**Background**
Our student team enters a Mars-analogue field contest each season. We need a six-wheeled, remotely driven rover with an arm. It crosses sand and rock, picks up tools and samples, and operates equipment. One rover is built a year, in a university workshop. Nothing can be spent on moulds or dies, the deburring drum takes only small pieces, and students do the fitting between lectures.

**Goals**
- Drive at 1 m/s on level ground and climb a 20° slope on firm ground.
- Keep all six wheels on the ground with any one of them on a 150 mm rock.
- Handle 5 kg at 1.0 m from the arm's shoulder, on ground tilted up to 10°.
- Pick objects off the ground ahead of the wheels, and turn them any way.
- Grip round handles of 25 to 40 mm.
- Run for 45 minutes on one charge. The battery must be changeable in the field.

**Constraints**
- Contest mass limit: 50 kg, ready to drive, without payload.
- The wheels must stand on a trailer bed of 1.6 by 1.2 m. The arm may overhang.
- The team's radio (200 x 80 x 40 mm, 0.33 kg) must sit with its centre at least 1.1 m above the ground.
- Sand, dust, showers and sun, up to 35 °C.
- A stop button on the outside must cut power to every drive. The arm must not drop its load when it is pressed.
- Judges inspect the wiring before each run, and no cover should have to come off for that.
- Parts and materials: about €7,000.

# The design

**What the ground asks**

I start from the mass. The limit is 50 kg and the load 5 kg, and to have a little in hand I size for 55.6 kg, or 545 N: 91 N on each wheel, and three times that for a drop off a rock. A 20° slope pulls back with 545 × sin 20° = 186 N, and soft rolling at a tenth of the weight adds 51 N. Shared by six wheels of 150 mm radius, that is 5.9 Nm each. A 24 V, 60 W brushed planetary motor gives 7 Nm at 64 rpm, and 64 / 60 × π × 0.3 m is 1.0 m/s.

I leave out steering axes. Turning on the spot means skidding the wheels: at a friction of 0.7 one slips at 91 × 0.7 × 0.15 = 9.6 Nm, inside the motor's 20 Nm peak. Steered corners would add four motors to a mass budget that has no room for them.

**Six wheels on a 150 mm rock**

A rigid chassis would lift wheels off the ground. Two rockers joined by a differential bar would work, but the bar has to swing across the body, where I want the battery to come out. I use three bogies instead: one along each side and one across the rear. Three points carry the body without any linkage, and all three share one design of hub, shaft and bearing block.

Each side bogie has its wheels 560 mm apart. Rubber buffers stop it at 17° one way and 24° the other. Even the smaller swing gives 560 × sin 17.2° = 166 mm between the wheels. The rear one swings 23° each way over a 900 mm track.

The side wheels run 162 mm outboard of their bogie's middle plane, so the pivot shaft bends. A bogie's even share is 182 N. At the first block's face, 220 mm in from the wheels, that makes 40 Nm, or 120 Nm in a drop. A 17 mm shaft of 42CrMo4 then sees 120,000 / 482 = 250 MPa. A 12 mm shaft would see 710 MPa, which leaves little for repeated drops.

The wheel doesn't hang on the motor's shaft. Its hub runs in two 6809 bearings in the motor's housing, and a key passes torque alone. The wheel's centre is 68 mm beyond the outer bearing, so with 16 mm between bearings the outer one takes about 480 N at rest.

**A body that is mostly frame**

The arm stands in an open bay at the front, and the battery lies at the rear against it. Its 28 cells of 5 Ah weigh 2.0 kg bare and 2.7 kg with case, leads and protection board, 0.5 kg less than a 3.2 kg pack. The frame is welded from 25 x 25 x 1.5 mm tube of 6061, with 50 x 25 x 2 mm where the bogies hang. Sawn tube needs no tooling. Carbon would need moulds, and a folded shell would hide the wiring. Clear acrylic closes the sides and rear, so judges can look in. It is 3 mm thick at the rear, which carries the fan, and 2 mm at the sides, where 3 mm would add 0.3 kg.

Electronics sit on a folded tray that is filled on the bench and lowered in. It is 1.5 mm thick, as 2 mm would add 0.3 kg. The battery's weight passes through it to the tail boom beneath. A knock from the side of three times that weight bends 140 mm of the sheet with 80 N × 35 mm = 2.8 Nm, or 53 MPa, little more than a quarter of what it yields at. Its seams are filled with silicone, leads enter by sealed sockets, and a filtered 80 mm fan blows over the battery. A gasketed hatch lets the battery out without lifting the lid. A two-piece square mast carries the radio.

**A 5 kg load a metre out**

The links are 530 and 424 mm long, and the grip lies 166 mm beyond the wrist. With the elbow at its straightest, 160°, the grip reaches 1,106 mm. There the load makes 55 Nm at the shoulder and the arm itself about 31 Nm more.

A 7 Nm worm motor at the joint would need another 12:1. With an 18-tooth module 2 pinion, that is a wheel 440 mm across. A linear actuator does it with a lug 325 mm out along the link. Its lever is shortest, 58 mm, with the link at its lowest, so 86 Nm asks 1,485 N of its 1,500 N. At the brief's 1.0 m it is about 1,400 N. The elbow's actuator gives 1,200 N × 48 mm = 58 Nm against about 41 Nm. Both screws lock themselves, so neither joint needs a brake. Strain-wave units on all axes would be neater, but they would swallow the budget.

Each link is a pair of laser-cut 6061 plates with triangular windows, held apart by turned spacers. Four webs close two bays of the upper link against twist.

The base turns on a hollow spindle in two 6908 bearings, 30 mm between centres. The stretched arm puts about 100 Nm on them, or 3.3 kN each. A worm motor drives it 75:18 and gives 26 Nm after losses. On a 10° cross slope the arm pulls round with 100 × sin 10° = 17 Nm. To clear the lid, the controller lets it swing only 20° aside until the upper link is raised. There the body's 3.5° nose-down lean adds 1.2°, which makes it 19 Nm.

At the wrist, 50 N × 166 mm = 8.3 Nm, and I allow about 0.5 Nm more for the hand itself. Separate pitch and roll motors would leave pitch to one small worm motor, good for about 5.3 Nm. In a differential both motors push together: 10.6 Nm. Yaw has a planetary motor geared 44:20, which gives 9.4 Nm.

The gripper's motor turns an M6 screw. Its nut pushes with 500 N and swings two fingers through links. That makes 6.8 Nm at each finger's pivot, so about 70 N on a handle 100 mm out. At a friction of 0.5 two fingers hold 70 N, against the load's 50 N. A dropped 5 kg could break a foot, so the motor closes at its 900 N peak, which the self-locking screw keeps: 125 N, or 2.5 times the load. Toed-in pads close on a bar as thin as 19 mm.

**One rover, one workshop**

At one a year every piece I make comes from a file, a bar or a tube: plates are laser cut, round parts turned, and spur gears hobbed. The clamp, camera bracket, chocks and finger jaws are sintered from nylon powder. Lid, hatch and the arm's side plates are too large for the drum, so their edges are broken on a router. Motors, actuators, bearings, wheels, drivers and sensors are bought.

Five leads go up the spindle's 28 mm bore. A post stops the base at 95.6° each way before they are wrung. Wheel leads loop at the pivots and plug in under the tray, so a bogie comes off with the lid on.

The frame is welded and coated first, then gets its pivots, tray and lower mast. The arm is built on its own platform on the bench and bolted in whole. Panels, lid, bogies and wheels follow, and the battery goes in last.

**Against the brief**

- Mass: met by estimate only, 49.6 of 50 kg. My own budget of 47 kg is missed. By groups it is wheels and drives 19.3, bogies 6.1, body 7.8, battery and electronics 5.2, mast and radio 0.9, arm 9.5: 48.8 kg. Cables add 0.7 kg, and I keep 0.1 kg for the yaw brake below. With 3 mm sides, a 2 mm tray and a 3.2 kg pack it would be 50.7 kg. It must be weighed, since such an estimate can be out by more than the 0.4 kg in hand.
- Speed: met, 1.0 m/s at the rated 64 rpm, where the motors give 7 Nm and level ground asks 545 × 0.1 × 0.15 / 6 = 1.4 Nm.
- 20° slope: met on firm ground, 5.9 of 7 Nm. Sand is to be tested.
- 150 mm rock: met, 166 mm at the tighter stop. Climbing onto it is to be tested.
- 5 kg at 1.0 m: to be proved by a load test. The yaw brake's 0.1 kg, 0.7 m out, adds 0.7 Nm. By calculation that leaves about 6 % in hand at the shoulder, and next to nothing at full stretch.
- 10° tilt: met at the base's drive, 19 of 26 Nm. Tipping with the load held out is to be tested.
- Ground pick-up: met. With forearm and hand pointing straight down, the fingertips reach the ground about 130 mm ahead of the front tyres. Three wrist axes turn the object.
- Handles: met, from 19 mm up to well past 40 mm, as the open fingertips stand about 240 mm apart.
- 45 minutes: met. Six motors at 3 A and about 2 A of electronics empty 20 Ah in an hour.
- Battery change: met, through the hatch, whose 192 x 266 mm opening passes the 140 x 250 mm pack.
- Trailer: met, 1,402 by 1,080 mm over cleats and valves.
- Radio: met, centre at about 1.25 m.
- Heat, sun, dust and showers: to be tested. I estimate the pack at 56 °C with the wheels at rated current for good, against its limit of 60 °C. Whether it stays below that in full sun, which the clear sides let in, has to be worked out; if not, it needs a shade or more air. The wrist's gears are open to sand, so I give them extra backlash.
- Stop: met for cutting power, missed for holding the load. Every joint holds it but wrist yaw, which is braked only by its shorted motor: a load held out sideways creeps down. The yaw motor needs a spring-applied brake that closes when the power goes, and a sixth lead up the spindle for it, since the motor's three-pole plug can't feed both. The brake's room behind the motor and the lead's way to it have to be worked out.
- Wiring in view: missed in part. The placards lie on the hatch, since on the left panel they would cover 40 % of it. Battery and fan block much of the view from the rear. Leads still hidden must be rerouted along the clear sides, and a way for each has to be worked out.
- Cost: not costed. Brushed motors, bought actuators, sawn tube and laser-cut plate serve it, but all parts and materials must be priced against the €7,000 before release.

One weakness lies outside the targets. The wheels have no mechanical brake, so with the stop pressed the rover creeps on a slope, and switched off it must be chocked. At 0.1 kg each, six brakes would bring it to 50.2 kg, so two chocks belong to its kit, and the crew sets them below the wheels, from the side, whenever it is stopped on a slope. How fast it creeps at 20° must be measured first. If that is too fast to chock safely, the brakes must go in and at least 0.2 kg come off elsewhere. The model below still lacks the yaw brake, its sixth lead and the rerouted leads, and it can't be released for building until brake, leads, weight and cost are settled.

design.py (build123d, millimetres) builds the pieces and their assembly, and ends with product, the parts list, where each made piece names the folder of its shop programs. Its other words: bodies: what moves as one, the first standing still; joins: how the copies of a body hold; joints: a tree, each at 0 in the pose drawn; stops: copies that meet at the end of a range; loops: pins that close a linkage; couples: gears, screws, belts and cables; followers: pushed along until they touch; rolls: how it runs on the floor; cables: drawn only; order: each copy with the way it comes from, and how far; show: about six seconds of the product at work; along: threaded on before the wire is fixed; yearly: how many are made in a year; spec: the ratings, loads, sizes and flows of such a product; drives: what moves each axis; tools: tool points with their payload; tolerances: datums, sizes and fits that matter, by piece. Part 1 of 5:

FILE: design.py
"""Six-wheeled field rover: three bogies on balloon tyres, a framed body, a radio mast and a six-axis truss arm."""

import math
from collections import defaultdict

from build123d import *


# ---------------------------------------------------------------- sizes
# Wheels. Levels run outward along the axle from the outer face of the foot plate.
WHEEL_R, TYRE_R, TYRE_WALL = 150, 145, 3
TYRE_SHOULDER = (96, 44, 45)  # radius and half width of its centre, and its own radius
TRACK, FRONT_AXLE, MIDDLE_AXLE = 900, -560, 0
RIM_R, RIM_SEAT_R, RIM_HALF, RIM_LIP, RIM_FLOOR = 68, 55, 77, 4, 46
RIM_BORE, RIM_PCD = 25.4, 68
VALVE_R, VALVE_ANGLE, VALVE_SEAT = 98, 180, 83
CLEATS, CLEAT_T, CLEAT_W = 6, 20, 80
FOOT_Y, FOOT_T, FOOT_R, FOOT_PCD, FOOT_LAP = 275, 8, 48, 82, 125
WHEEL_MID = TRACK / 2 - FOOT_Y
HOUSING_D, HOUSING_FLANGE, HOUSING_END = 68, 8, 119
MOTOR_D, MOTOR_L, MOTOR_FACE, MOTOR_WALL, MOTOR_PILOT, MOTOR_PCD = 60, 134, 78, 5, 28, 42
MOTOR_CAP, MOTOR_BOSS, MOTOR_HEADS = (16, 2), 16, (6, 38)  # the end cap's length and how far its face is set back; its screws' heads and their circle
MOTOR_SHAFT, SHAFT_END, MOTOR_KEY, KEYWAY_DEPTH = 12, 40, 4, 1.8  # ISO 773 key 4 x 4
HUB_START, HUB_FLANGE_D, HUB_FLANGE_T, HUB_PILOT = 87, 82, 8, 5
WHEEL_SPACER_L, WHEEL_SEAL, HUB_RECESS_D, HUB_FLOAT = 9, (48, 58, 7), 17, 0.2
WHEEL_TIGHT, SNAP_RING, SNAP_GROOVE = 0.02, (54.6, 59.2, 1.5), 1.6  # the most that bearings of class C3 take, and snap ring SB 58 in its groove
HUB_FLANGE_HOLES, HUB_BODY_HOLES = (12, 66), (8, 30, 26)  # lightening holes: diameter, circle, depth
HUB_FACE = WHEEL_MID - RIM_FLOOR

# Bogies. X runs along the span, Y up, Z outward along the pivot from the middle of the legs.
LEG_H, LEG_W, LEG_WALL, LEG_START = 50, 25, 2, 30
LEG_BOLTS, SLEEVE_D, JOINT_T = (50, 100), 10, 4
PIVOT_X, PIVOT_Z = (FRONT_AXLE + MIDDLE_AXLE) / 2, 275
PIVOT_U, PIVOT_DROP = -283, 32  # in the body: along it, and below its underside
LEG_L = math.hypot(MIDDLE_AXLE - PIVOT_X, PIVOT_Z - WHEEL_R)
LEG_SLOPE = math.degrees(math.atan2(PIVOT_Z - WHEEL_R, MIDDLE_AXLE - PIVOT_X))
LEG_END = round(LEG_L - FOOT_R - 2)
REAR_U, REAR_DROP, REAR_SLOPE = 530, 175, 12  # the rear axle lies REAR_DROP under its pivot
REAR_FOOT_W, REAR_FOOT_H, CAP_L, CAP_T, GUSSET_L, GUSSET_LOW = 70, 150, 130, 3, 110, 55
BOGIE_HUB_L, BOGIE_HUB_D, BOGIE_SPIGOT = 45, 48, 42
PIVOT_D, PIVOT_COLLAR, PIVOT_GROOVE, PIVOT_BORE = 17, 22, 14, (9, 90)  # the inner end, which bends least, is bored to lighten it
BLOCK_W, BLOCK_T, BLOCK_H, BLOCK_BOLT, BLOCK_AT = 50, 20, 50, 16, (-68, -188)
STOP_L, STOP_W, STOP_T, STOP_ROOT = 170, 45, 8, 27.5
REAR_STOP_W = 55
BUFFER_D, SIDE_BUFFER, REAR_BUFFER = 25, (65, 10), (70, 15)  # how far from the pivot, and how high

# Body. u runs rearward, y to the far side, w up from the underside of the frame.
TUBE, TUBE_WALL = 25, 1.5
BODY_H, BODY_Y, BODY_REAR, BODY_CORNER, NOSE_Y, NOSE_ANGLE = 150, 260, 380, -378, 150, 30
CHAMFER_L = (BODY_Y - NOSE_Y) / math.cos(math.radians(NOSE_ANGLE))
BODY_NOSE = BODY_CORNER - CHAMFER_L * math.sin(math.radians(NOSE_ANGLE))
INSIDE_Y, RAIL_W = BODY_Y - TUBE, (TUBE / 2, BODY_H - TUBE / 2)
POSTS_U, NOSE_POST_AT = (-358, 115, BODY_REAR - TUBE / 2), 107
PLATFORM_RAIL_U, TRAY_RAILS_U, BAY_RAIL_U = -150, (0, 115), -37.5
BOOM_START, BOOM_END = TRAY_RAILS_U[1] + TUBE / 2, REAR_U + REAR_STOP_W / 2 + 4.5
PANEL_T, SIDE_T, PILOT_D = 3, 2, 2.7  # the rear panel, and those of the sides; pilot for ISO 7049 ST3.5
PANEL_SCREWS_U, PANEL_FRONT_SCREW, CHAMFER_SCREWS, REAR_SCREW_Y = (-180, 115, 367), -345, (32, 95), 130
PLACARDS = {"large": (0, -70, 182, 106), "middle": (-37, 70, 138, 110), "small": (70, 70, 72, 126)}  # from the hatch's middle, between its screws: u, y, length, height
LID_T, LID_SCREWS_U, BAY_R = 1.5, (-320, -40, 140, 300), 165
TRAY_T, TRAY_FRONT, TRAY_REAR, TRAY_Y, TRAY_WALL_H = 1.5, -23, 353, 233, 104
TRAY_TOP = TUBE + TRAY_T
TRAY_SCREW_Y, TRAY_REAR_SCREW, SEALANT_LAP = 205, 330, 3
# The electronics bay is sealed from above, drained below and cooled by filtered air
# Leads enter by sealed sockets; silicone fills the seams round tray and mast, and panels and lid are bedded on it.
DRAIN_D, DRAINS, MAST_GAP, MAST_BEAD = 4, [(TRAY_FRONT + 7.5, y) for y in (-220, 0, 220)], 1.5, (5, 4)  # the drains lie at the floor's low end; the bead's width and height
FAN_SIZE, FAN_BORE, FAN_PITCH, FAN_AT, HOOD_SIZE, HOOD_EARS, GUARD_T = (80, 25), 76, 71.5, (0, 75), (84, 14), 3, 2  # an 80 mm fan
OUTLET_D, OUTLET_Y, OUTLET_W, OUTLET_FILTER = 50, 196, 70, (62, 3)
LID_TRIM, TRIM_FROM, TRIM_STRAIGHT = (1.5, 5.5, 1.2), 25, 160  # its back, legs and wall; it starts so many degrees from the rear of the opening
WHEEL_SOCKETS, WHEEL_SOCKET_Y = {"front": (29, 180), "middle": (57, 135), "rear": (85, 40)}, 212  # u, and the heading of the angled plug's lead
CONNECTORS = {"M12": (12, 16, 15, 40), "M23": (23, 25, 26, 56)}  # coupling thread, panel thread, and the plug's diameter and length; IEC 61076-2
# Each duty has a coding of its own, so no plug enters a socket of another voltage: T 24 V motors, A 5 V sensors, B 24 V switches, X network and 12 V, Y wheel drives
CODINGS = {"M12 T": "T-coded, 4 poles, 12 A", "M12 A": "A-coded, 5 poles, 4 A", "M12 B": "B-coded, 5 poles, 4 A", "M12 X": "X-coded, 8 poles, 0.5 A",
           "M12 Y": "Y-coded, 4 poles of 6 A and 4 of 0.5 A", "M23": "19 poles, 8 A"}
WALL_KINDS = {"base sensor": "M12 A", "limit 1": "M12 B", "limit 2": "M12 B", "elbow sensor": "M12 A", "shoulder sensor": "M12 A", "shoulder": "M12 T", "elbow": "M12 T",
              "drive camera": "M12 X", "forearm": "M23", "base": "M12 T"}
WALL_SOCKETS = {name: 28 * k - 140 for k, name in enumerate(WALL_KINDS)} | {"forearm": 100, "base": 144}
WALL_SOCKET_W, LID_SOCKETS, CHARGE_SOCKET_AT = 95, ((302, -218), (302, -190)), (-95, 75)
SOCKET_BACK, SOCKET_FRONT, PLUG_SEAT = 10, 14, 6
ANGLED_PLUGS = {8: (10, 6, 16, 22), 12: (15, 8, 26, 30)}  # by thread: diameter, depth of the thread, and the lead's height and reach
HATCH_SIZE, HATCH_LAP, GASKET_T, GASKET_SQUEEZE = (192, 266), 16, 2, 0.5
DRIVE_CAMERA_Y, DRIVE_CAMERA_EARS = 85, 36
# The stance: the body pitches nose down until the rear axle is as high as the others.
RAKE = math.degrees(math.atan2(REAR_DROP, REAR_U - PIVOT_U) - math.asin((PIVOT_Z - WHEEL_R) / math.hypot(REAR_DROP, REAR_U - PIVOT_U)))

# Electrics on the tray: length along u, width along y, height, and where each one sits
MODULES = {
    "Wheel driver": ((64, 86, 26), ((28, -145), (28, 145), (28, -50))),
    "Arm driver": ((60, 76, 20), ((110, -145), (110, -62), (110, 25))),
    "Fuse box": ((60, 100, 34), ((110, 130),)),
    "Main fuse": ((36, 60, 24), ((330, 195),)),
    "Contactor": ((48, 66, 54), ((182, 192),)),
    "Wrist driver": ((40, 66, 20), ((236, 195),)),
    "Converter": ((40, 66, 20), ((282, 195), (172, -190))),
    "Computer": ((104, 84, 32), ((256, -185),)),
}
MODULE_BASE, MODULE_EAR = 4, 5
MODULE_SCREWS = {"Wheel driver": 11, "Arm driver": 22, "Wrist driver": 12, "Fuse box": 22, "Main fuse": 12, "Contactor": 16, "Converter": 12, "Computer": 44}
BOARD_SIZE, BOARD_HOLES, BOARD_T, BOARD_AT, BOARD_LIFT = (70, 92), (30, 41), 1.6, (30, 48), 8
BATTERY_SIZE, BATTERY_U = (140, 250, 70), 240
STRAP_W, STRAP_T, STRAP_FOOT, STRAP_Y, STRAP_SCREW, STRAP_PAD_T, STRAP_SQUEEZE = 20, 2, 24, 70, 87, 3, 0.5
CHOCK_SIZE, CHOCK_SCREW = (50, 12, 10), 18
STOP_BUTTON_AT, MAIN_SWITCH_AT, RECEIVER_AT, RECEIVER_SCREW = (228, 178), (295, 178), (10, 130), 18
# The controller board's sockets
HEADERS = {"supply": (-27, -32), "stop": (-27, -21.5), "limit 1": (-27, -9), "limit 2": (-27, 5), "arm": (-27, 24), "computer": (17, 39), "Wrist driver 1": (18, -40)}
HEADERS |= {f"{name} {k}": (27, first + 12 * (k - 1)) for name, first in (("Wheel driver", -30), ("Arm driver", 6)) for k in (1, 2, 3)}
SWITCH_HOLE = 22.3  # IEC 60947-5-1, 22 mm
CLINCH_NUTS = {3: (4.2, 6.3, 1.5), 4: (5.4, 7.9, 2)}  # shank, body, height
RAIL_CLIP_U, REAR_CLIPS, FOOT_CLIP_X, BEAM_CLIP_X = -135, (230, 140), 108, 160
CHORD_TIES = {3: (1, -1, (72, 174, 405)), 5: (-1, 1, (109,)), 8: (1, 1, (72, 174, 405))}  # by cable: upper or lower chord, far or near plate, places
CLIP_SIZE, CLIP_AXIS, TIE_W, TIE_T = (14, 11, 1.5), 4.6, 3.6, 1  # adhesive clips for 6 mm cable, and cable ties

# Mast
MAST_AT, MAST_WALL, MAST_H = (BODY_REAR - 1.5 * TUBE, -INSIDE_Y + TUBE / 2), 2, 760
MAST_TOP, MAST_TOP_FROM, MAST_TOP_TO, MAST_BOLTS = 20, 665, 1050, (685, 738)
RADIO_SIZE, RADIO_W, RADIO_CLAMP_W, MAST_CAMERA_W = (40, 80, 200), 912, 955, 785
MAST_STUDS, STUD_L, STUD_DEPTH = (RADIO_W, MAST_CAMERA_W), 55, 10
RADIO_COVER_H, RADIO_PORT, RADIO_PORT_Y = 45, (28, 8, 36), 12  # the port's width, depth and height
RADIO_GRIPS, RADIO_GRIP = (6, 18), (14, 3, 2)  # finger grooves in the cover's sides: their heights, and their length, width and depth
CLAMP_SCREW, CLAMP_BACK = 17, 16

# Arm base. Levels are heights w in the body
BASE_U, PLATFORM_T, PLATFORM_BOLTS_Y = -215, 6, (-60, 60)
PLATFORM_TOP = TUBE + PLATFORM_T
BASE_D, BASE_FLANGE_D, BASE_PCD, BASE_LOW, BASE_HIGH = 72, 102, 88, -5, 37
SPINDLE_D, SPINDLE_BORE, SPINDLE_FLANGE_D, SPINDLE_PCD, SPINDLE_FACE = 40, 28, 76, 60, 49
BASE_MODULE, BASE_TEETH, BASE_PINION_TEETH, BASE_GEAR_T = 2, 75, 18, 8
BASE_GEAR_HUB = BASE_GEAR_T + 2  # the hub lifts the turntable clear of the pinion and the sensor's gear
BASE_CENTRES = BASE_MODULE * (BASE_TEETH + BASE_PINION_TEETH) / 2
BASE_MOTOR_HOLES = [(x, y) for x in (-18, 18) for y in (-18, 22)]  # their screws' heads pass the pinion's teeth
LIMIT_R, LIMIT_SPREAD, LIMIT_GAP = 62, 15, 1.3
DOG_ANGLE, DOG_HEAD, BASE_STOP = 107, (8.5, 6), (16, 16.5)  # two screws' heads on their washers under the gear, and the post that they meet
BASE_SENSOR, SENSOR_BUSH, SENSOR_GEAR_HUB = (22, 19), (10, 12), (18, 9)  # diameters and lengths
SENSOR_PEG = (3, 8)  # its diameter, and how far it lies from the shaft
# A pinion runs in two bearings of its own. Levels from its motor's face: end of the housing, start and end of the teeth
PINION_GAP, PINION_BORE_L, PINION_FLANGE_T = 2.5, 20, 4
BASE_PINION, BASE_PINION_HOUSING = (23, 24, 31.5), (30, 68)  # the housing's body and flange
TURNTABLE_W, ARM_T = SPINDLE_FACE + BASE_GEAR_HUB, 5
TURNTABLE_TOP = TURNTABLE_W + ARM_T
TURNTABLE_X, TURNTABLE_HALF, CHEEK_TABS, TAB_L = (-105, 150), 46, (-65, 110), 24
CHEEK_SPACERS = ((80, 128), (-30, 122))

# Arm. X runs forward along each link, Y up in the arm's plane, Z to the far side.
SHOULDER, ANCHOR = (120, 125), (-80, 156)
UPPER_L, UPPER_R, UPPER_GAP, LUG, ELBOW_ANCHOR = 530, 26, 50, (325, 40), (210, -5)
UPPER_POSTS, UPPER_SPACERS = (26, 96, 150, 210, 268, 325, 383, 436, 490), ((325, 8), (383, 13))
WEB_STARTS, WEB_L, WEB_LEVELS, WEB_T = (UPPER_POSTS[1], UPPER_POSTS[-2]), UPPER_POSTS[2] - UPPER_POSTS[1], (16, -12), 8
FORE_T, FORE_R, FORE_GAP, FORE_END, FORE_EYE = 4, 20, 38, 333, (146, -18)
FORE_POSTS, FORE_SPACERS = (20, 78, 120, 160, 208, 256, 294), ((78, 6), (120, 6), (160, 0), (256, 0))
CHEEK_GAP, SPACER_D, CHORD = 64, 12, 6
PIN_D, PIN_HEAD, PIN_THREAD, PIN_FLAT, HUB_D, HUB_NOSE, HUB_DOWEL, SENSOR_SCREW = 8, 5, 9, 3.5, 30, 12, 11, 18
SHOULDER_POSE, ELBOW_POSE, PITCH_POSE, FINGER_POSE = 23, -92, -12, 60
SHOULDER_RANGE, ELBOW_RANGE = (-12, 55), (-19, 72)
# Actuators: eye, tube, rod, motor, motor offset, width of the gear case, end of the tube, end of the motor, length shut, stroke
SHOULDER_ACTUATOR = (10, 40, 20, 40, 41, 44, 355, 185, 370, 150)
ELBOW_ACTUATOR = (8, 34, 20, 38, 42, 40, 260, 155, 280, 175)
EYE_W = 20
CAMERA_EYE, CAMERA_SIZE, SADDLE_T = (99, 66), (44, 86), 3
SPLITTER_SIZE, SPLITTER_PITCH, SMALL_PLUG_SEAT = (80, 36, 16), 18, 2
# M8 plugs of different pole counts don't mate: 3 for 24 V motors, 4 for 5 V sensors, 8 for network and 12 V; IEC 61076-2-104
SPLITTER_POLES = {"camera": 8, "grip": 3, "near": 3, "far": 3, "yaw motor": 3, "roll": 4, "yaw": 4, "pitch": 4}

# Wrist, in the forearm's coordinates
WRIST_BLOCK, WRIST_SCREWS, WRIST_END_SCREW = 38, [(x, y) for x in (12, 26) for y in (-14, 14)], 14.5
MOTOR_PLATE_T, YAW_MOTOR_D, YAW_MOTOR_L, YAW_MOTOR_PCD = 3, 32, 100, 26
YAW_PINION, YAW_PINION_HOUSING, YAW_HOUSING_PCD, YAW_MOTOR_BACK = (21, 23, 32.5), (34, 48), 41, 12.5  # the motor's face lies that far behind its plate
YAW_MOUNT_D, YAW_MOUNT_FLOOR, YAW_HOUSING_BACK = 37, 2.5, 4.5  # the heads of the motor's screws lie between the mount's floor and the housing
YAW_MODULE, YAW_TEETH, YAW_PINION_TEETH, YAW_GEAR_T, YAW_GEAR_X, YAW_PCD = 1.5, 44, 20, 11, 344, 26
YAW_CENTRES = YAW_MODULE * (YAW_TEETH + YAW_PINION_TEETH) / 2
WRIST_X = 424
# Differential, from the wrist centre
MITRE_MODULE, MITRE_TEETH, MITRE_FACE, MITRE_R, MITRE_BORE = 3, 16, 10, 26, 13
MITRE_FRONT, MITRE_FLOOR, MITRE_BACK = 15.8, 20.5, 29
RING_TEETH, WRIST_TEETH, RING_T, RING_FACE = 76, 19, 6, 5  # module 1
RING_BACKLASH, PINION_BACKLASH = 0.3, 0.12  # the mesh is open to sand
RING_MAGNET, ROLL_NOSE = (30, 40, 3), (8, 17.5)  # the roll sensor's nose: its diameter, and how far it lies from the axis
RING_Z = (MITRE_BACK, MITRE_BACK + RING_T)
BUSH_BORE, BUSH_FLANGE, END_PLAY = 10, (16, 1.5), 0.1  # flanged bush 10 x 13 x 16, ISO 2795
STUB_SHOULDER, STUB_ROOT, STUB_END = RING_Z[1] + BUSH_FLANGE[1] + END_PLAY, 7.5, 48.5
YOKE_BACK, YOKE_T, YOKE_Y, YOKE_CHEEK_R, YOKE_SCREW, YOKE_DOWEL = YAW_GEAR_X + YAW_GEAR_T - WRIST_X, 8, 31, 23, 9, 18
WORM_CASE, WORM_CAN, WORM_END, WORM_FACE = (32, 46, 22), (24.4, 31), 15, 24  # a worm gear motor; its shaft lies WORM_END from the case's end, its face WORM_FACE from the middle
WORM_COLUMNS, WORM_ROWS, WORM_SHAFT_L = (-9, 9), (-24, 9), 14
WORM_X = YOKE_BACK + YOKE_T + 0.5 + WORM_CASE[0] / 2
WORM_Y = math.sqrt(((RING_TEETH + WRIST_TEETH) / 2) ** 2 - WORM_X**2)
YOKE_POST, PINION_BUSH, PINION_BUSH_FLANGE = (10, 4, 38), (10, 12), (18, 1)  # a post's width, thickness and top; flanged bush 10 x 12 x 6, ISO 3547
WRIST_PINION_Z = WORM_FACE + YOKE_POST[1] + 0.5
CENTRE_BLOCK, ROLL_D, ROLL_FLANGE, ROLL_FLANGE_D, ROLL_DOWEL = 30, 10, (MITRE_BACK, 33), 55, 11
ROLL_BORE, PITCH_BORE = 15, 14
YAW_END, ROLL_END, SMALL_MAGNET = 6, 5.5, (4, 3)  # the threaded ends of the yaw and roll shafts, and the magnets of the yaw and pitch sensors
# Gripper, from the wrist centre
PALM_W, PALM_POCKET, PALM_WALL, PALM_SCREW, GRIP_MOTOR_SCREW = 28, 16.5, (77, 83), 20.5, 8.5
GRIP_MOTOR_D, GRIP_MOTOR_L, GRIP_MOTOR_NOSE = 32, 42, (24.4, 5)  # the nose holds the screw's thrust bearing
PALM_NECK = (40, 24.5, 30)  # its end, half width and blend: it rolls between the ring gears
FINGER_PIVOT, FINGER_LEVER, FINGER_L, FINGER_T, FINGER_OPEN, TOOL_X = (62, 22), (15, 16), 118, 5, 66, 166
PAD_L, PAD_T, LINK_L, LINK_T, NUT_PIN, NUT_L, LEAD_END, PLAY = 20, 3, 48, 3, 9, 8, 120, 0.3
PAD_W, JAW_W, JAW_TOE, JAW_HEEL, JAW_DOWELS = 45, 35, 30, 20, ((84, -4), (106, -5))  # the pads of a finger form a V with those two slopes
JAW_HOLE, JAW_SLOT = 4.2, 0.6  # the far hole is a slot, that much longer than wide
REST_X, REST_Y, REST_W, REST_PAD_L = (128, 133), (14.5, 24.5), 24, 30
REST_SEAT, REST_BORE, REST_DOWEL, NUT_TOE, GUIDE_PLAY, MILL_R = 106, 6.5, 7.5, 9, 0.08, 4.2  # where its screws bear; how far the nut's slippers reach ahead of its pins

# Ball bearings: bore, outside, width
BEARINGS = {"6809": (45, 58, 7), "6003": (17, 35, 10), "6908": (40, 62, 12), "F608": (8, 22, 7), "6001": (12, 28, 8), "6800": (10, 19, 5), "6802": (15, 24, 5)}
BEARING_FLANGE, LEAD_IN, DRAW = 1.5, 0.3, 0.5  # a journal ends DRAW short of its last bearing's face, so that a screw or nut clamps the inner rings
YOKE_HALF = STUB_SHOULDER + BEARING_FLANGE
PILOT_PLAY = 0.05
TIGHT, DOWEL_HOLE, DOWEL_SLIP = 0.01, 3.98, 4.02  # N7 seats are cut that much under size, and k5 journals that much over; dowels 4 m6 are pressed in, or slide
FLATS = {8: 3, 6: 2.5}  # the motors' shafts: from the axis to the flat
PITCH = {3: 0.5, 4: 0.7, 5: 0.8, 6: 1, 8: 1.25}
CLEAR = {3: 3.4, 4: 4.5, 5: 5.5, 6: 6.6}
SINK = {3: 6.8, 4: 9.1}  # ISO 10642


# ---------------------------------------------------------------- features
UP, DOWN = (0, 0, 1), (0, 0, -1)
BOTTOM = (Align.CENTER, Align.CENTER, Align.MIN)
FEATURES = []  # the holes, profiles, sections and teeth of the pieces, as they are built: the machines work from them


def sin(a):
    return math.sin(math.radians(a))


def cos(a):
    return math.cos(math.radians(a))


def tan(a):
    return math.tan(math.radians(a))


def polar(r, a):
    return r * cos(a), r * sin(a)


def circle_of(pcd, count, start=45):
    return [polar(pcd / 2, start + k * 360 / count) for k in range(count)]


def facing(at, way):
    """The place at a point whose Z looks that way."""
    return Plane(origin=at, z_dir=way).location


def rod(d, at, along, length, mode=Mode.ADD):
    with Locations(facing(at, along)):
        Cylinder(d / 2, length, align=BOTTOM, mode=mode)


def block(xs, ys, zs, mode=Mode.ADD):
    with Locations((min(xs), min(ys), min(zs))):
        Box(*(abs(b - a) for a, b in (xs, ys, zs)), align=Align.MIN, mode=mode)


def countersink(d, at, along, across):
    with Locations(facing(at, along)):
        Cone(across / 2, d / 2, (across - d) / 2, align=BOTTOM, mode=Mode.SUBTRACT)
    FEATURES.append(dict(kind="countersink", d=d, at=at, along=along, across=across))


def drill(d, at, along, depth, sink=0):
    """A plain through hole, countersunk at 90 degrees if need be."""
    rod(d, at, along, depth, Mode.SUBTRACT)
    FEATURES.append(dict(kind="drill", d=d, at=at, along=along, depth=depth))
    if sink:
        countersink(d, at, along, sink)


def ream(d, at, along, depth, both_ends=True, together=False):
    """A fitting through hole with its lead-in; together: it is reamed through the mating piece in one pass."""
    rod(d, at, along, depth, Mode.SUBTRACT)
    FEATURES.append(dict(kind="ream", d=d, at=at, along=along, depth=depth, together=together))
    countersink(d, at, along, d + 2 * LEAD_IN)
    if both_ends:
        countersink(d, tuple(Vector(at) + Vector(along) * depth), tuple(-v for v in along), d + 2 * LEAD_IN)


def blind_drill(d, at, along, depth):
    """A plain hole that ends in the drill's point."""
    rod(d, at, along, depth, Mode.SUBTRACT)
    with Locations(facing(Vector(at) + Vector(along) * depth, along)):
        Cone(d / 2, 0, d / 2 / tan(59), align=BOTTOM, mode=Mode.SUBTRACT)
    FEATURES.append(dict(kind="drill", d=d, at=at, along=along, depth=depth, blind=True))


def dowel_hole(at, along, depth, d=DOWEL_SLIP, together=False):
    """A blind hole that a dowel slides or is pressed into; it ends in the drill's point."""
    rod(d, at, along, depth, Mode.SUBTRACT)
    with Locations(facing(Vector(at) + Vector(along) * depth, along)):
        Cone(d / 2 - 0.1, 0, (d / 2 - 0.1) / tan(59), align=BOTTOM, mode=Mode.SUBTRACT)
    FEATURES.append(dict(kind="ream", d=d, at=at, along=along, depth=depth, blind=True, together=together))
    countersink(d, at, along, d + 2 * LEAD_IN)


def bearing_seat(size, at, along):
    _, outside, width = BEARINGS[size]
    rod(outside - TIGHT, at, along, width, Mode.SUBTRACT)
    countersink(outside - TIGHT, at, along, outside - TIGHT + 2 * LEAD_IN)


def tap(d, at, along, depth, blind=False, pitch=None):
    """A tapped hole. A blind one is drilled three pitches deeper and ends in the drill's point."""
    pitch = pitch or PITCH[d]
    rod(d, at, along, depth, Mode.SUBTRACT)
    if blind:
        core = (d - pitch) / 2
        rod(2 * core, at, along, depth + 3 * pitch, Mode.SUBTRACT)
        with Locations(facing(Vector(at) + Vector(along) * (depth + 3 * pitch), along)):
            Cone(core, 0, core / tan(59), align=BOTTOM, mode=Mode.SUBTRACT)
    FEATURES.append(dict(kind="tap", d=d, at=at, along=along, depth=depth, blind=blind, pitch=pitch))


def turned(*corners, mode=Mode.ADD):
    """A profile of (radius, z) revolved about Z; a third number chamfers that corner."""
    points = []
    for before, corner, after in zip(corners[-1:] + corners[:-1], corners, corners[1:] + corners[:1]):
        here = Vector(corner[:2])
        points += [here + (Vector(other[:2]) - here).normalized() * corner[2] for other in (before, after)] if len(corner) > 2 else [here]
    revolve(Face(Wire.make_polygon([(p.X, 0, p.Y) for p in points])), Axis.Z, mode=mode)
    FEATURES.append(dict(kind="profile", points=[(p.X, p.Y) for p in points]))


def belt(*circles):
    """The face inside a band laid anticlockwise round (x, y, radius): no radius is a corner, a negative one a hollow."""
    circles = [(Vector(c[:2]), c[2] if len(c) > 2 else 0) for c in circles]
    pairs = list(zip(circles, circles[1:] + circles[:1]))
    normals = [math.degrees(math.atan2((b - a).Y, (b - a).X) - math.acos((ra - rb) / (b - a).length)) for (a, ra), (b, rb) in pairs]
    edges = []
    for ((a, ra), (b, rb)), come, go in zip(pairs, normals[-1:] + normals[:-1], normals):
        turn = (go - come) % 360 if ra > 0 else -((come - go) % 360)
        if ra and 0.01 < abs(turn) < 359.99:
            edges.append(Edge.make_three_point_arc(*(a + Vector(polar(ra, come + turn * k)) for k in (0, 0.5, 1))))
        edges.append(Edge.make_line(a + Vector(polar(ra, go)), b + Vector(polar(rb, go))))
    return Face(Wire(edges))


def oblong(xs, ys, r):
    return belt((xs[0] + r, ys[0] + r, r), (xs[1] - r, ys[0] + r, r), (xs[1] - r, ys[1] - r, r), (xs[0] + r, ys[1] - r, r))


def plate(face, t, z=0, mode=Mode.ADD):
    extrude(Pos(0, 0, z) * face, t, dir=UP, mode=mode)


def cut_holes(d, places, t):
    """Round holes through a plate, cut with its outline."""
    for x, y in places:
        rod(d, (x, y, 0), UP, t, Mode.SUBTRACT)


def truss_windows(posts, half, t, wide):
    """Two triangles between each pair of posts, with the diagonals in a zigzag; wide: half widths of the stronger posts."""
    r, web = 2.5, 2.5
    for k, (a, b) in enumerate(zip(posts, posts[1:])):
        x0, x1, y, flip = a + wide.get(a, 6) + r, b - wide.get(b, 6) - r, half - CHORD - r, (-1) ** k
        slope = math.degrees(math.atan2(2 * y, x1 - x0))
        dx, dy = (web + r) / sin(slope), (web + r) / cos(slope)
        for corners in (((x0 + dx, -y), (x1, -y), (x1, y - dy)), ((x1 - dx, y), (x0, y), (x0, -y + dy))):
            plate(belt(*[(px, py * flip, r) for px, py in corners[::flip]]), t, mode=Mode.SUBTRACT)


def box_tube(start, end, w=TUBE, h=TUBE, wall=TUBE_WALL, mitres=(0, 0)):
    """Rectangular tube along X, w along Y and h along Z, with its ends mitred about Z."""
    first, last = (w / 2 * tan(m) for m in mitres)
    plate(belt((start - first, -w / 2), (end - last, -w / 2), (end + last, w / 2), (start + first, w / 2)), h, -h / 2)
    block((start - w, end + w), (wall - w / 2, w / 2 - wall), (wall - h / 2, h / 2 - wall), Mode.SUBTRACT)
    FEATURES.append(dict(kind="tube", start=start, end=end, w=w, h=h, wall=wall, mitres=mitres))


def flank(module, teeth, backlash):
    """Radius and half angle at five places along an involute flank of 20 degrees, from where it starts to the tip."""
    pitch = module * teeth / 2
    base = pitch * cos(20)
    low, tip = max(base, pitch - 1.25 * module), pitch + module

    def involute(r):
        a = math.acos(base / r)
        return math.tan(a) - a

    half = (math.pi * module / 2 - backlash) / (2 * pitch) + involute(pitch)
    return [(r, math.degrees(half - involute(r))) for r in (low + (tip - low) * k for k in (0, 0.2, 0.45, 0.72, 1))]


def toothed(teeth, side, root, z=0):
    """The closed outline of a wheel with a tooth on +X, from one flank's (radius, half angle) and the root's radius."""
    edges, step = [], 360 / teeth
    for k in range(teeth):
        def at(r, a):
            return Vector(*polar(r, k * step + a), z)

        rising, falling = [at(r, -a) for r, a in side], [at(r, a) for r, a in side[::-1]]
        gap = [falling[-1], at(root, side[0][1]), at(root, step - side[0][1]), at(side[0][0], step - side[0][1])]
        edges += [Edge.make_spline(rising), Edge.make_line(rising[-1], falling[0]), Edge.make_spline(falling)]
        edges += [Edge.make_line(a, b) for a, b in zip(gap, gap[1:]) if (b - a).length > 0.01]
    return Wire(edges)


def spur_face(module, teeth, backlash):
    return Face(toothed(teeth, flank(module, teeth, backlash), module * (teeth / 2 - 1.25)))


def hobbed(module, teeth, start, end, backlash=None):
    """Cuts the gaps of a spur gear into its turned blank."""
    backlash = backlash or 0.06 * module
    around = Face(Wire.make_circle(module * (teeth / 2 + 2)), [spur_face(module, teeth, backlash).outer_wire()])
    plate(around, end - start, start, Mode.SUBTRACT)
    FEATURES.append(dict(kind="teeth", module=module, teeth=teeth, start=start, end=end, backlash=backlash))


def d_bore(d, length):
    """Broached through a pilot hole, for a shaft with its flat on +X."""
    flat = FLATS[d]
    edge = math.degrees(math.acos(2 * flat / d))
    with BuildSketch() as bore:
        Circle(d / 2)
        with Locations((flat + d / 2, 0)):
            Rectangle(d, d, mode=Mode.SUBTRACT)
    plate(bore.sketch, length, mode=Mode.SUBTRACT)
    FEATURES.append(dict(kind="broach", outline=[polar(d / 2, edge + k * (360 - 2 * edge) / 48) for k in range(49)], length=length))


def mitre_gaps():
    """Cuts the gaps of a straight mitre gear whose cones meet at the origin, with a tooth on +X; their roots are fully round."""
    r, back, step = MITRE_MODULE * MITRE_TEETH / 2, MITRE_BACK + 1, 360 / MITRE_TEETH

    def radius(height):
        """On the cone that lies so far above the pitch cone at the heel."""
        return back * (r + height * cos(45)) / (r - height * sin(45))

    side = [(radius(rho - r / cos(45)), step / 2 - a / cos(45)) for rho, a in flank(MITRE_MODULE, MITRE_TEETH / cos(45), 0.15)]
    root, narrow, tip = radius(-1.4 * MITRE_MODULE), side[0][1], side[-1]
    foot = root * cos(narrow) / (1 - sin(narrow))
    with BuildLine(Plane.XY.offset(back), mode=Mode.PRIVATE) as gap:
        ThreePointArc(polar(foot, -narrow), (root, 0), polar(foot, narrow))
        for s in (-1, 1):
            Line(polar(foot, s * narrow), polar(side[0][0], s * narrow))
            Spline([polar(rho, s * a) for rho, a in side])
            Line(polar(tip[0], s * tip[1]), (tip[0] + 1, s * tip[0] * sin(tip[1] + 0.5)))
        Line(*[(tip[0] + 1, s * tip[0] * sin(tip[1] + 0.5)) for s in (-1, 1)])
    heel = Wire(gap.edges())
    toe = heel.transform_geometry(Matrix([[0.5, 0, 0, 0], [0, 0.5, 0, 0], [0, 0, 0.5, 0], [0, 0, 0, 1]]))
    with PolarLocations(0, MITRE_TEETH, step / 2):
        add(Solid.make_loft([toe, heel], ruled=True), mode=Mode.SUBTRACT)
    FEATURES.append(dict(kind="gaps", teeth=MITRE_TEETH, outline=heel, at=back, root=root, tip=tip[0]))


def female(d, at, along, depth, pitch=None):
    """A bought unit's tapped hole, as its list of threads gives it."""
    return {"male": False, "d": d, "pitch": pitch or PITCH[d], "from": list(at), "to": list(Vector(at) + Vector(along) * depth)}


def male(d, start, end, pitch):
    """A thread on Z between two heights."""
    return {"male": True, "d": d, "pitch": pitch, "from": [0, 0, start], "to": [0, 0, end]}


def cut_threads(threads):
    for t in threads:
        way = Vector(t["to"]) - Vector(t["from"])
        rod(t["d"], t["from"], way, way.length, Mode.SUBTRACT)


def race_spacer(bore, outside, length):
    """Lies between the rings of two bearings. It is faced to the distance measured between their seats' shoulders, so no clamping force passes the balls"""
    with BuildPart() as p:
        turned((bore / 2, 0, 0.2), (outside / 2, 0, 0.2), (outside / 2, length, 0.2), (bore / 2, length, 0.2))
    return p.part


def inner_spacer(size, outside, housing):
    bore, _, width = BEARINGS[size]
    return race_spacer(bore + 0.1, outside, housing - 2 * width)


# ---------------------------------------------------------------- standard parts
def make_screw(kind, d, length):
    head, high, key = {
        "Cap": {3: (5.5, 3, 2.5), 5: (8.5, 5, 4), 6: (10, 6, 5)},
        "Button": {3: (5.7, 1.65, 2), 4: (7.6, 2.2, 2.5), 5: (9.5, 2.75, 3), 6: (10.5, 3.3, 4), 8: (14, 4.4, 5)},
        "Countersunk": {3: (6.7, 0, 2), 4: (9, 0, 2.5)},
        "Set": {4: (4, 0, 2), 6: (6, 0, 3)},
        "Tapping": {3.5: (6.6, 2.9, 2)},
    }[kind][d]
    top = {
        "Cap": [(d / 2, 0), (head / 2, 0), (head / 2, high, d / 10)],
        "Button": [(d / 2, 0), (head / 2, 0), (head / 2, 0.15 * high), (0.4 * head, 0.6 * high), (0.24 * head, high)],
        "Countersunk": [(d / 2, (d - head) / 2), (head / 2, 0)],
        "Set": [(d / 2, 0)],
        "Tapping": [(d / 2, 0), (head / 2, 0), (head / 2, high, 1.1)],
    }[kind]
    with BuildPart() as p:
        turned((0, -length), (d / 2, -length, d / 10), *top, (0, high))
        with BuildSketch(Plane.XY.offset(high)):
            RegularPolygon(key / 2, 6, major_radius=False)
        extrude(amount=-0.3 * d, mode=Mode.SUBTRACT)
    return p.part


def make_lock_nut(d):
    flats, high, collar = {4: (7, 3.2, 5), 5: (8, 4.7, 6.2), 6: (10, 5.2, 7)}[d]
    with BuildPart() as p:
        with BuildSketch():
            RegularPolygon(flats / 2, 6, major_radius=False)
        extrude(amount=high)
        rod(0.94 * flats, (0, 0, 0), UP, collar)
        rod(d, (0, 0, 0), UP, collar, Mode.SUBTRACT)
    return p.part


def make_thin_nut(d, flats, high):
    with BuildPart() as p:
        with BuildSketch():
            RegularPolygon(flats / 2, 6, major_radius=False)
            Circle(d / 2, mode=Mode.SUBTRACT)
        extrude(amount=high)
    return p.part


def make_clinch_nut(d):
    shank, body, high = CLINCH_NUTS[d]
    with BuildPart() as p:
        turned((d / 2, -0.9), (shank / 2, -0.9), (shank / 2, 0), (body / 2, 0), (body / 2, high), (d / 2, high))
    return p.part


def make_ring(bore, outside, width):
    with BuildPart() as p:
        turned((bore / 2, 0), (outside / 2, 0), (outside / 2, width), (bore / 2, width))
    return p.part


def ball_track(size, r):
    """The corners of the deep groove that keeps a bogie on its shaft. The balls are drawn as a ridge on the outer ring, and the other bearings plain"""
    bore, outside, width = BEARINGS[size]
    floor = r - 0.06 * (outside - bore)
    return [(r, 0.25 * width), (floor, 0.35 * width), (floor, 0.65 * width), (r, 0.75 * width)] if size == "6003" else []


def make_inner_ring(size):
    bore, outside, width = BEARINGS[size]
    r = bore / 2 + 0.16 * (outside - bore)
    with BuildPart() as p:
        turned((bore / 2, 0), (r, 0), *ball_track(size, r), (r, width), (bore / 2, width))
    return p.part


def make_outer_ring(size):
    bore, outside, width = BEARINGS[size]
    inner, race, r = bore / 2 + 0.16 * (outside - bore) + 0.05, outside / 2 - 0.16 * (outside - bore), outside / 2
    flange = [(r + BEARING_FLANGE, 0), (r + BEARING_FLANGE, BEARING_FLANGE), (r, BEARING_FLANGE)] if size[0] == "F" else [(r, 0)]
    with BuildPart() as p:
        turned((inner, 0.3), (race, 0.3), (race, 0), *flange, (r, width), (race, width), (race, width - 0.3), (inner, width - 0.3), *ball_track(size, inner)[::-1])
    return p.part


E_CLIPS = {6: (12, 0.7), 8: (16, 1)}  # DIN 6799 by groove: outside, thickness


def make_e_clip(groove):
    outside, t = E_CLIPS[groove]
    with BuildPart() as p:
        turned((groove / 2, 0), (outside / 2, 0), (outside / 2, t), (groove / 2, t))
        block((0, outside), (-0.42 * groove, 0.42 * groove), (0, t), Mode.SUBTRACT)
    return p.part


def make_pin(d, length):
    with BuildPart() as p:
        turned((0, 0), (d / 2, 0, 0.05 * d), (d / 2, length, 0.05 * d), (0, length))
    return p.part


def make_threaded_rod(d, length):
    with BuildPart() as p:
        turned((0, -length), (d / 2, -length, d / 10), (d / 2, 0, d / 10), (0, 0))
    return p.part


def make_snap_ring():
    bore, outside, t = SNAP_RING
    with BuildPart() as p:
        turned((bore / 2, 0), (outside / 2, 0), (outside / 2, t), (bore / 2, t))
        block((0, outside), (-4, 4), (0, t), Mode.SUBTRACT)
    return p.part


def socket_threads(size):
    coupling, panel, _, _ = CONNECTORS[size]
    return [male(panel, 0, -SOCKET_BACK, 1.5), male(coupling, 4, SOCKET_FRONT, 1)]


def make_socket(size):
    """Its flange seals on the panel's face at z = 0."""
    coupling, panel = (d / 2 for d in CONNECTORS[size][:2])
    with BuildPart() as p:
        turned((0, -SOCKET_BACK), (panel, -SOCKET_BACK, 0.5), (panel, 0), (panel + 2, 0), (panel + 2, 3, 0.5), (coupling, 3), (coupling, SOCKET_FRONT, 0.5), (0, SOCKET_FRONT))
    return p.part


def plug_threads(d, depth=SOCKET_FRONT - PLUG_SEAT):
    return [female(d, (0, 0, 0), UP, depth, 1)]


def make_plug(size):
    coupling, _, d, length = CONNECTORS[size]
    with BuildPart() as p:
        turned((0, 0), (d / 2, 0, 0.5), (d / 2, 14, 0.5), (d / 2 - 1, 14), (d / 2 - 1, length - 12), (d / 4 + 0.5, length), (0, length))
        cut_threads(plug_threads(coupling))
    return p.part


def make_angled_plug(thread):
    """Its lead leaves along X."""
    d, deep, high, reach = ANGLED_PLUGS[thread]
    r, nut = d / 2, 1.5 * deep
    with BuildPart() as p:
        turned((0, 0), (r, 0, 0.4), (r, nut, 0.4), (r - 0.5, nut), (r - 0.5, high + r - 0.5, 1.5), (0, high + r - 0.5))
        rod(0.8 * d, (0, 0, high), (1, 0, 0), reach)
        cut_threads(plug_threads(thread, deep))
    return p.part


def make_buffer(high):
    with BuildPart() as p:
        rod(BUFFER_D, (0, 0, 0), DOWN, high)
        rod(6, (0, 0, 0), UP, STOP_T)
    return p.part


def make_cable_clip():
    """Stuck down by its base; the cable runs along X and snaps in from above."""
    length, width, base = CLIP_SIZE
    with BuildPart() as p:
        plate(oblong((-length / 2, length / 2), (-width / 2, width / 2), 1.5), base)
        rod(8.6, (-4, 0, CLIP_AXIS), (1, 0, 0), 8)
        rod(6, (-4, 0, CLIP_AXIS), (1, 0, 0), 8, Mode.SUBTRACT)
        block((-4, 4), (-2, 2), (CLIP_AXIS, CLIP_AXIS + 5), Mode.SUBTRACT)
    return p.part


def make_cable_tie(d):
    """As drawn tight round a chord of the upper link, which lies on -Y, and a cable of that diameter on +Y."""
    def loop(grown):
        corners = [(s * CHORD / 2, y, grown) for s, y in ((-1, 0), (-1, -ARM_T), (1, -ARM_T), (1, 0))]
        return belt(*corners[d > CHORD:4 - (d > CHORD)], (0, d / 2, d / 2 + grown))

    with BuildPart() as p:
        plate(loop(TIE_T + 0.05), TIE_W, -TIE_W / 2)
        block((-2.3, 2.3), (d + 0.5, d + 4), (-2.6, 2.6))
        plate(loop(0.05), TIE_W, -TIE_W / 2, Mode.SUBTRACT)
    return p.part


# ---------------------------------------------------------------- wheels
def tyre_section(inset):
    """The tyre's section in the XZ plane, that far inside its skin."""
    r, z, shoulder = TYRE_SHOULDER
    rise = TYRE_R - r - shoulder
    crown = shoulder + (z * z + rise * rise) / (2 * rise)
    meet = math.degrees(math.asin(z / (crown - shoulder)))
    bead, seat = RIM_HALF - RIM_LIP - inset, RIM_SEAT_R + inset

    def on_shoulder(a, s):
        return Vector(r + (shoulder - inset) * cos(a), 0, s * (z + (shoulder - inset) * sin(a)))

    edges = [Edge.make_three_point_arc(on_shoulder(meet, -1), (TYRE_R - inset, 0, 0), on_shoulder(meet, 1)), Edge.make_line((seat, 0, -bead), (seat, 0, bead))]
    for s in (-1, 1):
        lip = Vector(RIM_R + inset, 0, s * bead)
        edges += [Edge.make_three_point_arc(on_shoulder(meet, s), on_shoulder(50, s), on_shoulder(90, s)), Edge.make_tangent_arc(on_shoulder(90, s), (-1, 0, 0), lip),
                  Edge.make_line(lip, (seat, 0, s * bead))]
    return Face(Wire(edges))


def make_tyre():
    valve = polar(VALVE_R, VALVE_ANGLE)
    with BuildPart() as p:
        revolve(tyre_section(0), Axis.Z)
        revolve(tyre_section(TYRE_WALL), Axis.Z, mode=Mode.SUBTRACT)
        rod(28, (*valve, VALVE_SEAT - 6), UP, 9.5)
        with Locations((*valve, VALVE_SEAT)):
            Cone(7, 14, 7, align=BOTTOM, mode=Mode.SUBTRACT)
        rod(8, (*valve, VALVE_SEAT), DOWN, 8, Mode.SUBTRACT)
    return p.part


def make_valve():
    with BuildPart() as p:
        turned((0, -6), (4, -6), (4, 0), (6.5, 0), (6.5, 1.5), (4.5, 1.5), (4.5, 7, 1), (0, 7))
    return p.part


def make_rim_half():
    wall, bead, bore = 2.5, RIM_HALF - RIM_LIP, RIM_BORE / 2
    with BuildPart() as p:
        turned((RIM_SEAT_R - wall, 0), (RIM_SEAT_R, 0), (RIM_SEAT_R, bead), (RIM_R, bead), (RIM_R, RIM_HALF, 1.5), (RIM_SEAT_R - wall, RIM_HALF, 2),
               (RIM_SEAT_R - wall, RIM_FLOOR + 4), (RIM_SEAT_R - 7, RIM_FLOOR),
               (bore, RIM_FLOOR), (bore, 0), (bore + wall, 0), (bore + wall, RIM_FLOOR - 3), (RIM_SEAT_R - wall, RIM_FLOOR - 3))
        for x, y in circle_of(RIM_PCD, 4):
            rod(11, (x, y, 0), UP, RIM_FLOOR - 1)
        cut_holes(CLEAR[5], circle_of(RIM_PCD, 4), RIM_FLOOR)
    return p.part


def make_cleat():
    """A rubber bar across the tread, cut to the tyre's crown; X is the radius."""
    r, z, shoulder = TYRE_SHOULDER
    rise, half, bed = TYRE_R - r - shoulder, CLEAT_W / 2, TYRE_R - 0.2
    crown = shoulder + (z * z + rise * rise) / (2 * rise)
    sag = crown - math.sqrt(crown**2 - half**2)
    with BuildPart() as p:
        with BuildSketch():
            with BuildLine():
                ThreePointArc((bed - sag, -half), (bed, 0), (bed - sag, half))
                Polyline((bed - sag, half), (WHEEL_R, half - 2), (WHEEL_R, 2 - half), (bed - sag, -half))
            make_face()
        extrude(amount=CLEAT_T, dir=UP)
    return p.part


WHEEL_MOTOR_THREADS = [female(5, (x, y, 0), DOWN, 10) for x, y in circle_of(MOTOR_PCD, 4, 0)]
WHEEL_BEARINGS = (HUB_START, HUB_START + BEARINGS["6809"][2] + WHEEL_SPACER_L)
BEARINGS_END, SEAL_START = WHEEL_BEARINGS[1] + BEARINGS["6809"][2], HOUSING_END - WHEEL_SEAL[2]
WHEEL_SHAFT_THREADS = [female(5, (0, 0, SHAFT_END), DOWN, 14)]


def make_wheel_motor():
    r, (cap, sunk), (head, pcd) = MOTOR_D / 2, MOTOR_CAP, MOTOR_HEADS
    with BuildPart() as p:
        turned((0, -MOTOR_L), (MOTOR_BOSS / 2, -MOTOR_L, 1), (MOTOR_BOSS / 2, sunk - MOTOR_L), (r, sunk - MOTOR_L, 2), (r, cap - MOTOR_L), (r - 1, cap - MOTOR_L),
               (r - 1, -52), (r, -52), (r, 0, 1), (MOTOR_PILOT / 2 - 0.02, 0), (MOTOR_PILOT / 2 - 0.02, 3), (7.55, 3), (7.55, -20), (0, -20))
        for x, y in circle_of(pcd, 2, 90):
            rod(head, (x, y, -MOTOR_L), UP, sunk)
            block((x - head / 2, x + head / 2), (y - 0.5, y + 0.5), (-MOTOR_L, 1 - MOTOR_L), Mode.SUBTRACT)
        cut_threads(WHEEL_MOTOR_THREADS)
    return p.part

def make_wheel_motor_shaft():
    shoulder = HUB_START - MOTOR_FACE - 0.5
    with BuildPart() as p:
        turned((0, -19.9), (7.5, -19.9), (7.5, shoulder), (MOTOR_SHAFT / 2 - 0.01, shoulder), (MOTOR_SHAFT / 2 - 0.01, SHAFT_END, 0.5), (0, SHAFT_END))
        block((3.5, 7.5), (0.01 - MOTOR_KEY / 2, MOTOR_KEY / 2 - 0.01), (shoulder + 3, SHAFT_END - 3))
        cut_threads(WHEEL_SHAFT_THREADS)
    return p.part


def make_motor_housing():
    r, room, seat, wall = HOUSING_D / 2, MOTOR_D / 2 + 1.5, (BEARINGS["6809"][1] - WHEEL_TIGHT) / 2, MOTOR_FACE + MOTOR_WALL
    groove, groove_end = SNAP_RING[1] / 2, BEARINGS_END + SNAP_GROOVE
    with BuildPart() as p:
        turned((room, -FOOT_T, 0.5), (r, -FOOT_T, 0.5), (r, 0), (FOOT_R, 0, 0.5), (FOOT_R, HOUSING_FLANGE, 0.5), (r, HOUSING_FLANGE), (r, HOUSING_END, 1),
               (seat, HOUSING_END, 0.5), (seat, groove_end), (groove, groove_end), (groove, BEARINGS_END), (seat, BEARINGS_END),
               (seat, HUB_START), (seat - 1.5, HUB_START), (seat - 1.5, wall), (MOTOR_PILOT / 2, wall),
               (MOTOR_PILOT / 2, MOTOR_FACE, 0.5), (room, MOTOR_FACE))  # two bearings 6809 lie between its shoulder and a snap ring, behind their seal
        for x, y in circle_of(FOOT_PCD, 4):
            tap(5, (x, y, 0), UP, HOUSING_FLANGE)
        for x, y in circle_of(MOTOR_PCD, 4, 0):
            drill(CLEAR[5], (x, y, wall), DOWN, MOTOR_WALL)
    return p.part


def make_wheel_spacer():
    return race_spacer(54, BEARINGS["6809"][1] - 0.1, WHEEL_SPACER_L)


def make_wheel_hub():
    """Pressed into its two bearings with retaining compound; they carry the wheel. It floats on the motor's shaft, whose key gives it torque alone."""
    bore, journal, flange, pilot = (MOTOR_SHAFT + HUB_FLOAT) / 2, (BEARINGS["6809"][0] + TIGHT) / 2, HUB_FLANGE_D / 2, RIM_BORE / 2 - 0.1
    back, end, floor, land = HUB_FACE - HUB_FLANGE_T, HUB_FACE + HUB_PILOT, MOTOR_FACE + SHAFT_END - HUB_FLOAT, WHEEL_SEAL[0] / 2
    with BuildPart() as p:
        turned((bore, HUB_START, 0.5), (journal, HUB_START, 1), (journal, BEARINGS_END), (land, BEARINGS_END, 0.5), (land, back), (flange, back, 0.5), (flange, HUB_FACE, 0.5),
               (pilot, HUB_FACE), (pilot, end, 0.5), (HUB_RECESS_D / 2, end), (HUB_RECESS_D / 2, floor), (bore, floor))
        block((0, MOTOR_SHAFT / 2 + KEYWAY_DEPTH), (-MOTOR_KEY / 2, MOTOR_KEY / 2), (HUB_START, floor), Mode.SUBTRACT)  # keyway, ISO 773
        for x, y in circle_of(RIM_PCD, 4):
            tap(5, (x, y, HUB_FACE), DOWN, HUB_FLANGE_T)
        for x, y in circle_of(HUB_FLANGE_HOLES[1], 4, -15) + circle_of(HUB_FLANGE_HOLES[1], 4, 15):
            drill(HUB_FLANGE_HOLES[0], (x, y, HUB_FACE), DOWN, HUB_FLANGE_T)
        for x, y in circle_of(HUB_BODY_HOLES[1], 6, 30):
            blind_drill(HUB_BODY_HOLES[0], (x, y, HUB_START), UP, HUB_BODY_HOLES[2])
    return p.part


# ---------------------------------------------------------------- bogies
def leg_tube(end, mitre):
    with BuildPart() as p:
        box_tube(LEG_START, end, LEG_H, LEG_W, LEG_WALL, (0, mitre))
        for x in LEG_BOLTS:
            drill(SLEEVE_D, (x, 0, LEG_W / 2), DOWN, LEG_W)
    return p.part


def make_leg():
    return leg_tube(LEG_END, 0)


BEAM_END = (FOOT_Y - FOOT_T) / cos(REAR_SLOPE)


def make_rear_beam():
    return leg_tube(BEAM_END, -REAR_SLOPE)


def foot_plate(outline):
    with BuildPart() as p:
        plate(outline, FOOT_T)
        cut_holes(HOUSING_D + 0.3, [(0, 0)], FOOT_T)
        for x, y in circle_of(FOOT_PCD, 4):
            drill(CLEAR[5], (x, y, FOOT_T), DOWN, FOOT_T)
    return p.part


def make_foot():
    return foot_plate(belt((0, 0, FOOT_R + 3), (FOOT_LAP - 10, -21, 10), (FOOT_LAP - 10, 21, 10)))


def make_rear_foot():
    return foot_plate(belt((0, 0, FOOT_R + 3), (REAR_FOOT_H - 6, 6 - REAR_FOOT_W / 2, 6), (REAR_FOOT_H - 6, REAR_FOOT_W / 2 - 6, 6)))


def make_rear_gusset():
    """In the bogie's own plane, under the beam and against the foot."""
    x = FOOT_Y - FOOT_T

    def under(at):
        return -at * tan(REAR_SLOPE) - LEG_H / 2 / cos(REAR_SLOPE)

    with BuildPart() as p:
        plate(belt((x, under(x) - 6), (x - 6, under(x - 6)), (x - GUSSET_L, under(x - GUSSET_L)), (x - GUSSET_L, under(x - GUSSET_L) - 5),
                   (x - 5, GUSSET_LOW - REAR_DROP), (x, GUSSET_LOW - REAR_DROP)), JOINT_T)
    return p.part


def make_rear_cap():
    with BuildPart() as p:
        plate(belt((0, 4 - REAR_FOOT_W / 2), (0, REAR_FOOT_W / 2 - 4), (-CAP_L, LEG_W / 2 - 4), (-CAP_L, 4 - LEG_W / 2)), CAP_T)
    return p.part


def joint_plate(slope):
    ends = [polar(LEG_BOLTS[1], a) for a in (180 + slope, -slope)]
    with BuildPart() as p:
        plate(belt((0, 0, 27), (*ends[0], 18), (0, -42 - 100, -100) if slope > 20 else (0, -31 - 100, -100), (*ends[1], 18)), JOINT_T)
        cut_holes(BOGIE_SPIGOT + 0.2, [(0, 0)], JOINT_T)
        cut_holes(CLEAR[6], [polar(r, a) for r in LEG_BOLTS for a in (180 + slope, -slope)], JOINT_T)
    return p.part


def make_joint_plate():
    return joint_plate(LEG_SLOPE)


def make_rear_joint_plate():
    return joint_plate(REAR_SLOPE)


def make_crush_sleeve():
    with BuildPart() as p:
        turned((CLEAR[6] / 2, 0), (SLEEVE_D / 2 - 0.05, 0, 0.3), (SLEEVE_D / 2 - 0.05, TUBE, 0.3), (CLEAR[6] / 2, TUBE))
    return p.part


def make_bogie_hub():
    _, outside, width = BEARINGS["6003"]
    end, seat, spigot, body = BOGIE_HUB_L / 2, (outside - TIGHT) / 2, BOGIE_SPIGOT / 2, BOGIE_HUB_D / 2
    with BuildPart() as p:
        turned((seat, -end, 0.5), (spigot, -end, 0.5), (spigot, -LEG_W / 2), (body, -LEG_W / 2, 0.3), (body, LEG_W / 2, 0.3), (spigot, LEG_W / 2), (spigot, end, 0.5),
               (seat, end, 0.5), (seat, end - width), (seat - 2, end - width), (seat - 2, width - end), (seat, width - end))  # seats for bearings 6003
    return p.part


def make_bogie_spacer():
    return inner_spacer("6003", 21, BOGIE_HUB_L)


def make_pivot_shaft():
    r, start, collar, end, groove = PIVOT_D / 2 - 0.01, BLOCK_AT[1] - BLOCK_T / 2, BLOCK_AT[0] + BLOCK_T / 2, BOGIE_HUB_L / 2, BLOCK_AT[1]
    with BuildPart() as p:
        turned((0, start), (r, start, 1), (r, groove - 3.2), (PIVOT_GROOVE / 2, groove - 3.2), (PIVOT_GROOVE / 2, groove + 3.2), (r, groove + 3.2), (r, collar),
               (PIVOT_COLLAR / 2, collar, 0.5), (PIVOT_COLLAR / 2, -end, 0.5), (r, -end), (r, end - DRAW, 0.5), (0, end - DRAW))
        tap(8, (0, 0, end - DRAW), DOWN, 17, blind=True)
        blind_drill(PIVOT_BORE[0], (0, 0, start), UP, PIVOT_BORE[1])
    return p.part


def make_pillow_block():
    half, low = BLOCK_W / 2, PIVOT_DROP - BLOCK_H
    with BuildPart() as p:
        plate(belt((-half, PIVOT_DROP), (8 - half, low + 8, 8), (half - 8, low + 8, 8), (half, PIVOT_DROP)), BLOCK_T)
        ream(PIVOT_D, (0, 0, BLOCK_T), DOWN, BLOCK_T)
        for x in (-BLOCK_BOLT, BLOCK_BOLT):
            tap(6, (x, PIVOT_DROP, BLOCK_T / 2), (0, -1, 0), 16, blind=True)
        tap(6, (0, low, BLOCK_T / 2), (0, 1, 0), -low - PIVOT_D / 2 + 1)
    return p.part


def make_stop_plate():
    """Angle, welded to the side rail along both its corners, so that the rail's top and bottom walls take the moment"""
    with BuildPart() as p:
        block((-STOP_L / 2, STOP_L / 2), (0, STOP_W), (0, STOP_T))
        block((-STOP_L / 2, STOP_L / 2), (0, STOP_T), (0, TUBE))
        for s in (-1, 1):
            tap(6, (s * SIDE_BUFFER[0], STOP_ROOT, 0), UP, STOP_T)
    return p.part


def make_rear_stop_plate():
    """Lies across the top of the boom, welded along both its corners"""
    at, x, y = REAR_BUFFER[0], LEG_H / 2, REAR_STOP_W / 2 - 8
    with BuildPart() as p:
        plate(belt((-at, 0, 14), (-x, -y, 8), (x, -y, 8), (at, 0, 14), (x, y, 8), (-x, y, 8)), STOP_T)
        for s in (-1, 1):
            tap(6, (s * at, 0, STOP_T), DOWN, STOP_T)
    return p.part


# ---------------------------------------------------------------- frame: each tube lies along X, with +Y outward
SIDE_MITRE, NOSE_MITRE = (90 - NOSE_ANGLE) / 2, NOSE_ANGLE / 2


def outer_pilots(xs):
    for x in xs:
        drill(PILOT_D, (x, TUBE / 2, 0), (0, -1, 0), TUBE_WALL)


def make_lower_side_rail():
    with BuildPart() as p:
        box_tube(BODY_CORNER + TUBE / 2 * tan(SIDE_MITRE), BODY_REAR, mitres=(-SIDE_MITRE, 0))
        outer_pilots(PANEL_SCREWS_U)
    return p.part


def make_upper_side_rail():
    with BuildPart() as p:
        box_tube(BODY_CORNER + TUBE / 2 * tan(SIDE_MITRE), BODY_REAR, mitres=(-SIDE_MITRE, 0))
        outer_pilots((PANEL_FRONT_SCREW, *PANEL_SCREWS_U))
        for x in LID_SCREWS_U:
            drill(PILOT_D, (x, 0, TUBE / 2), DOWN, TUBE)
    return p.part


def make_chamfer_rail():
    with BuildPart() as p:
        box_tube(TUBE / 2 * tan(SIDE_MITRE), CHAMFER_L - TUBE / 2 * tan(NOSE_MITRE), mitres=(-SIDE_MITRE, NOSE_MITRE))
        outer_pilots(CHAMFER_SCREWS)
    return p.part
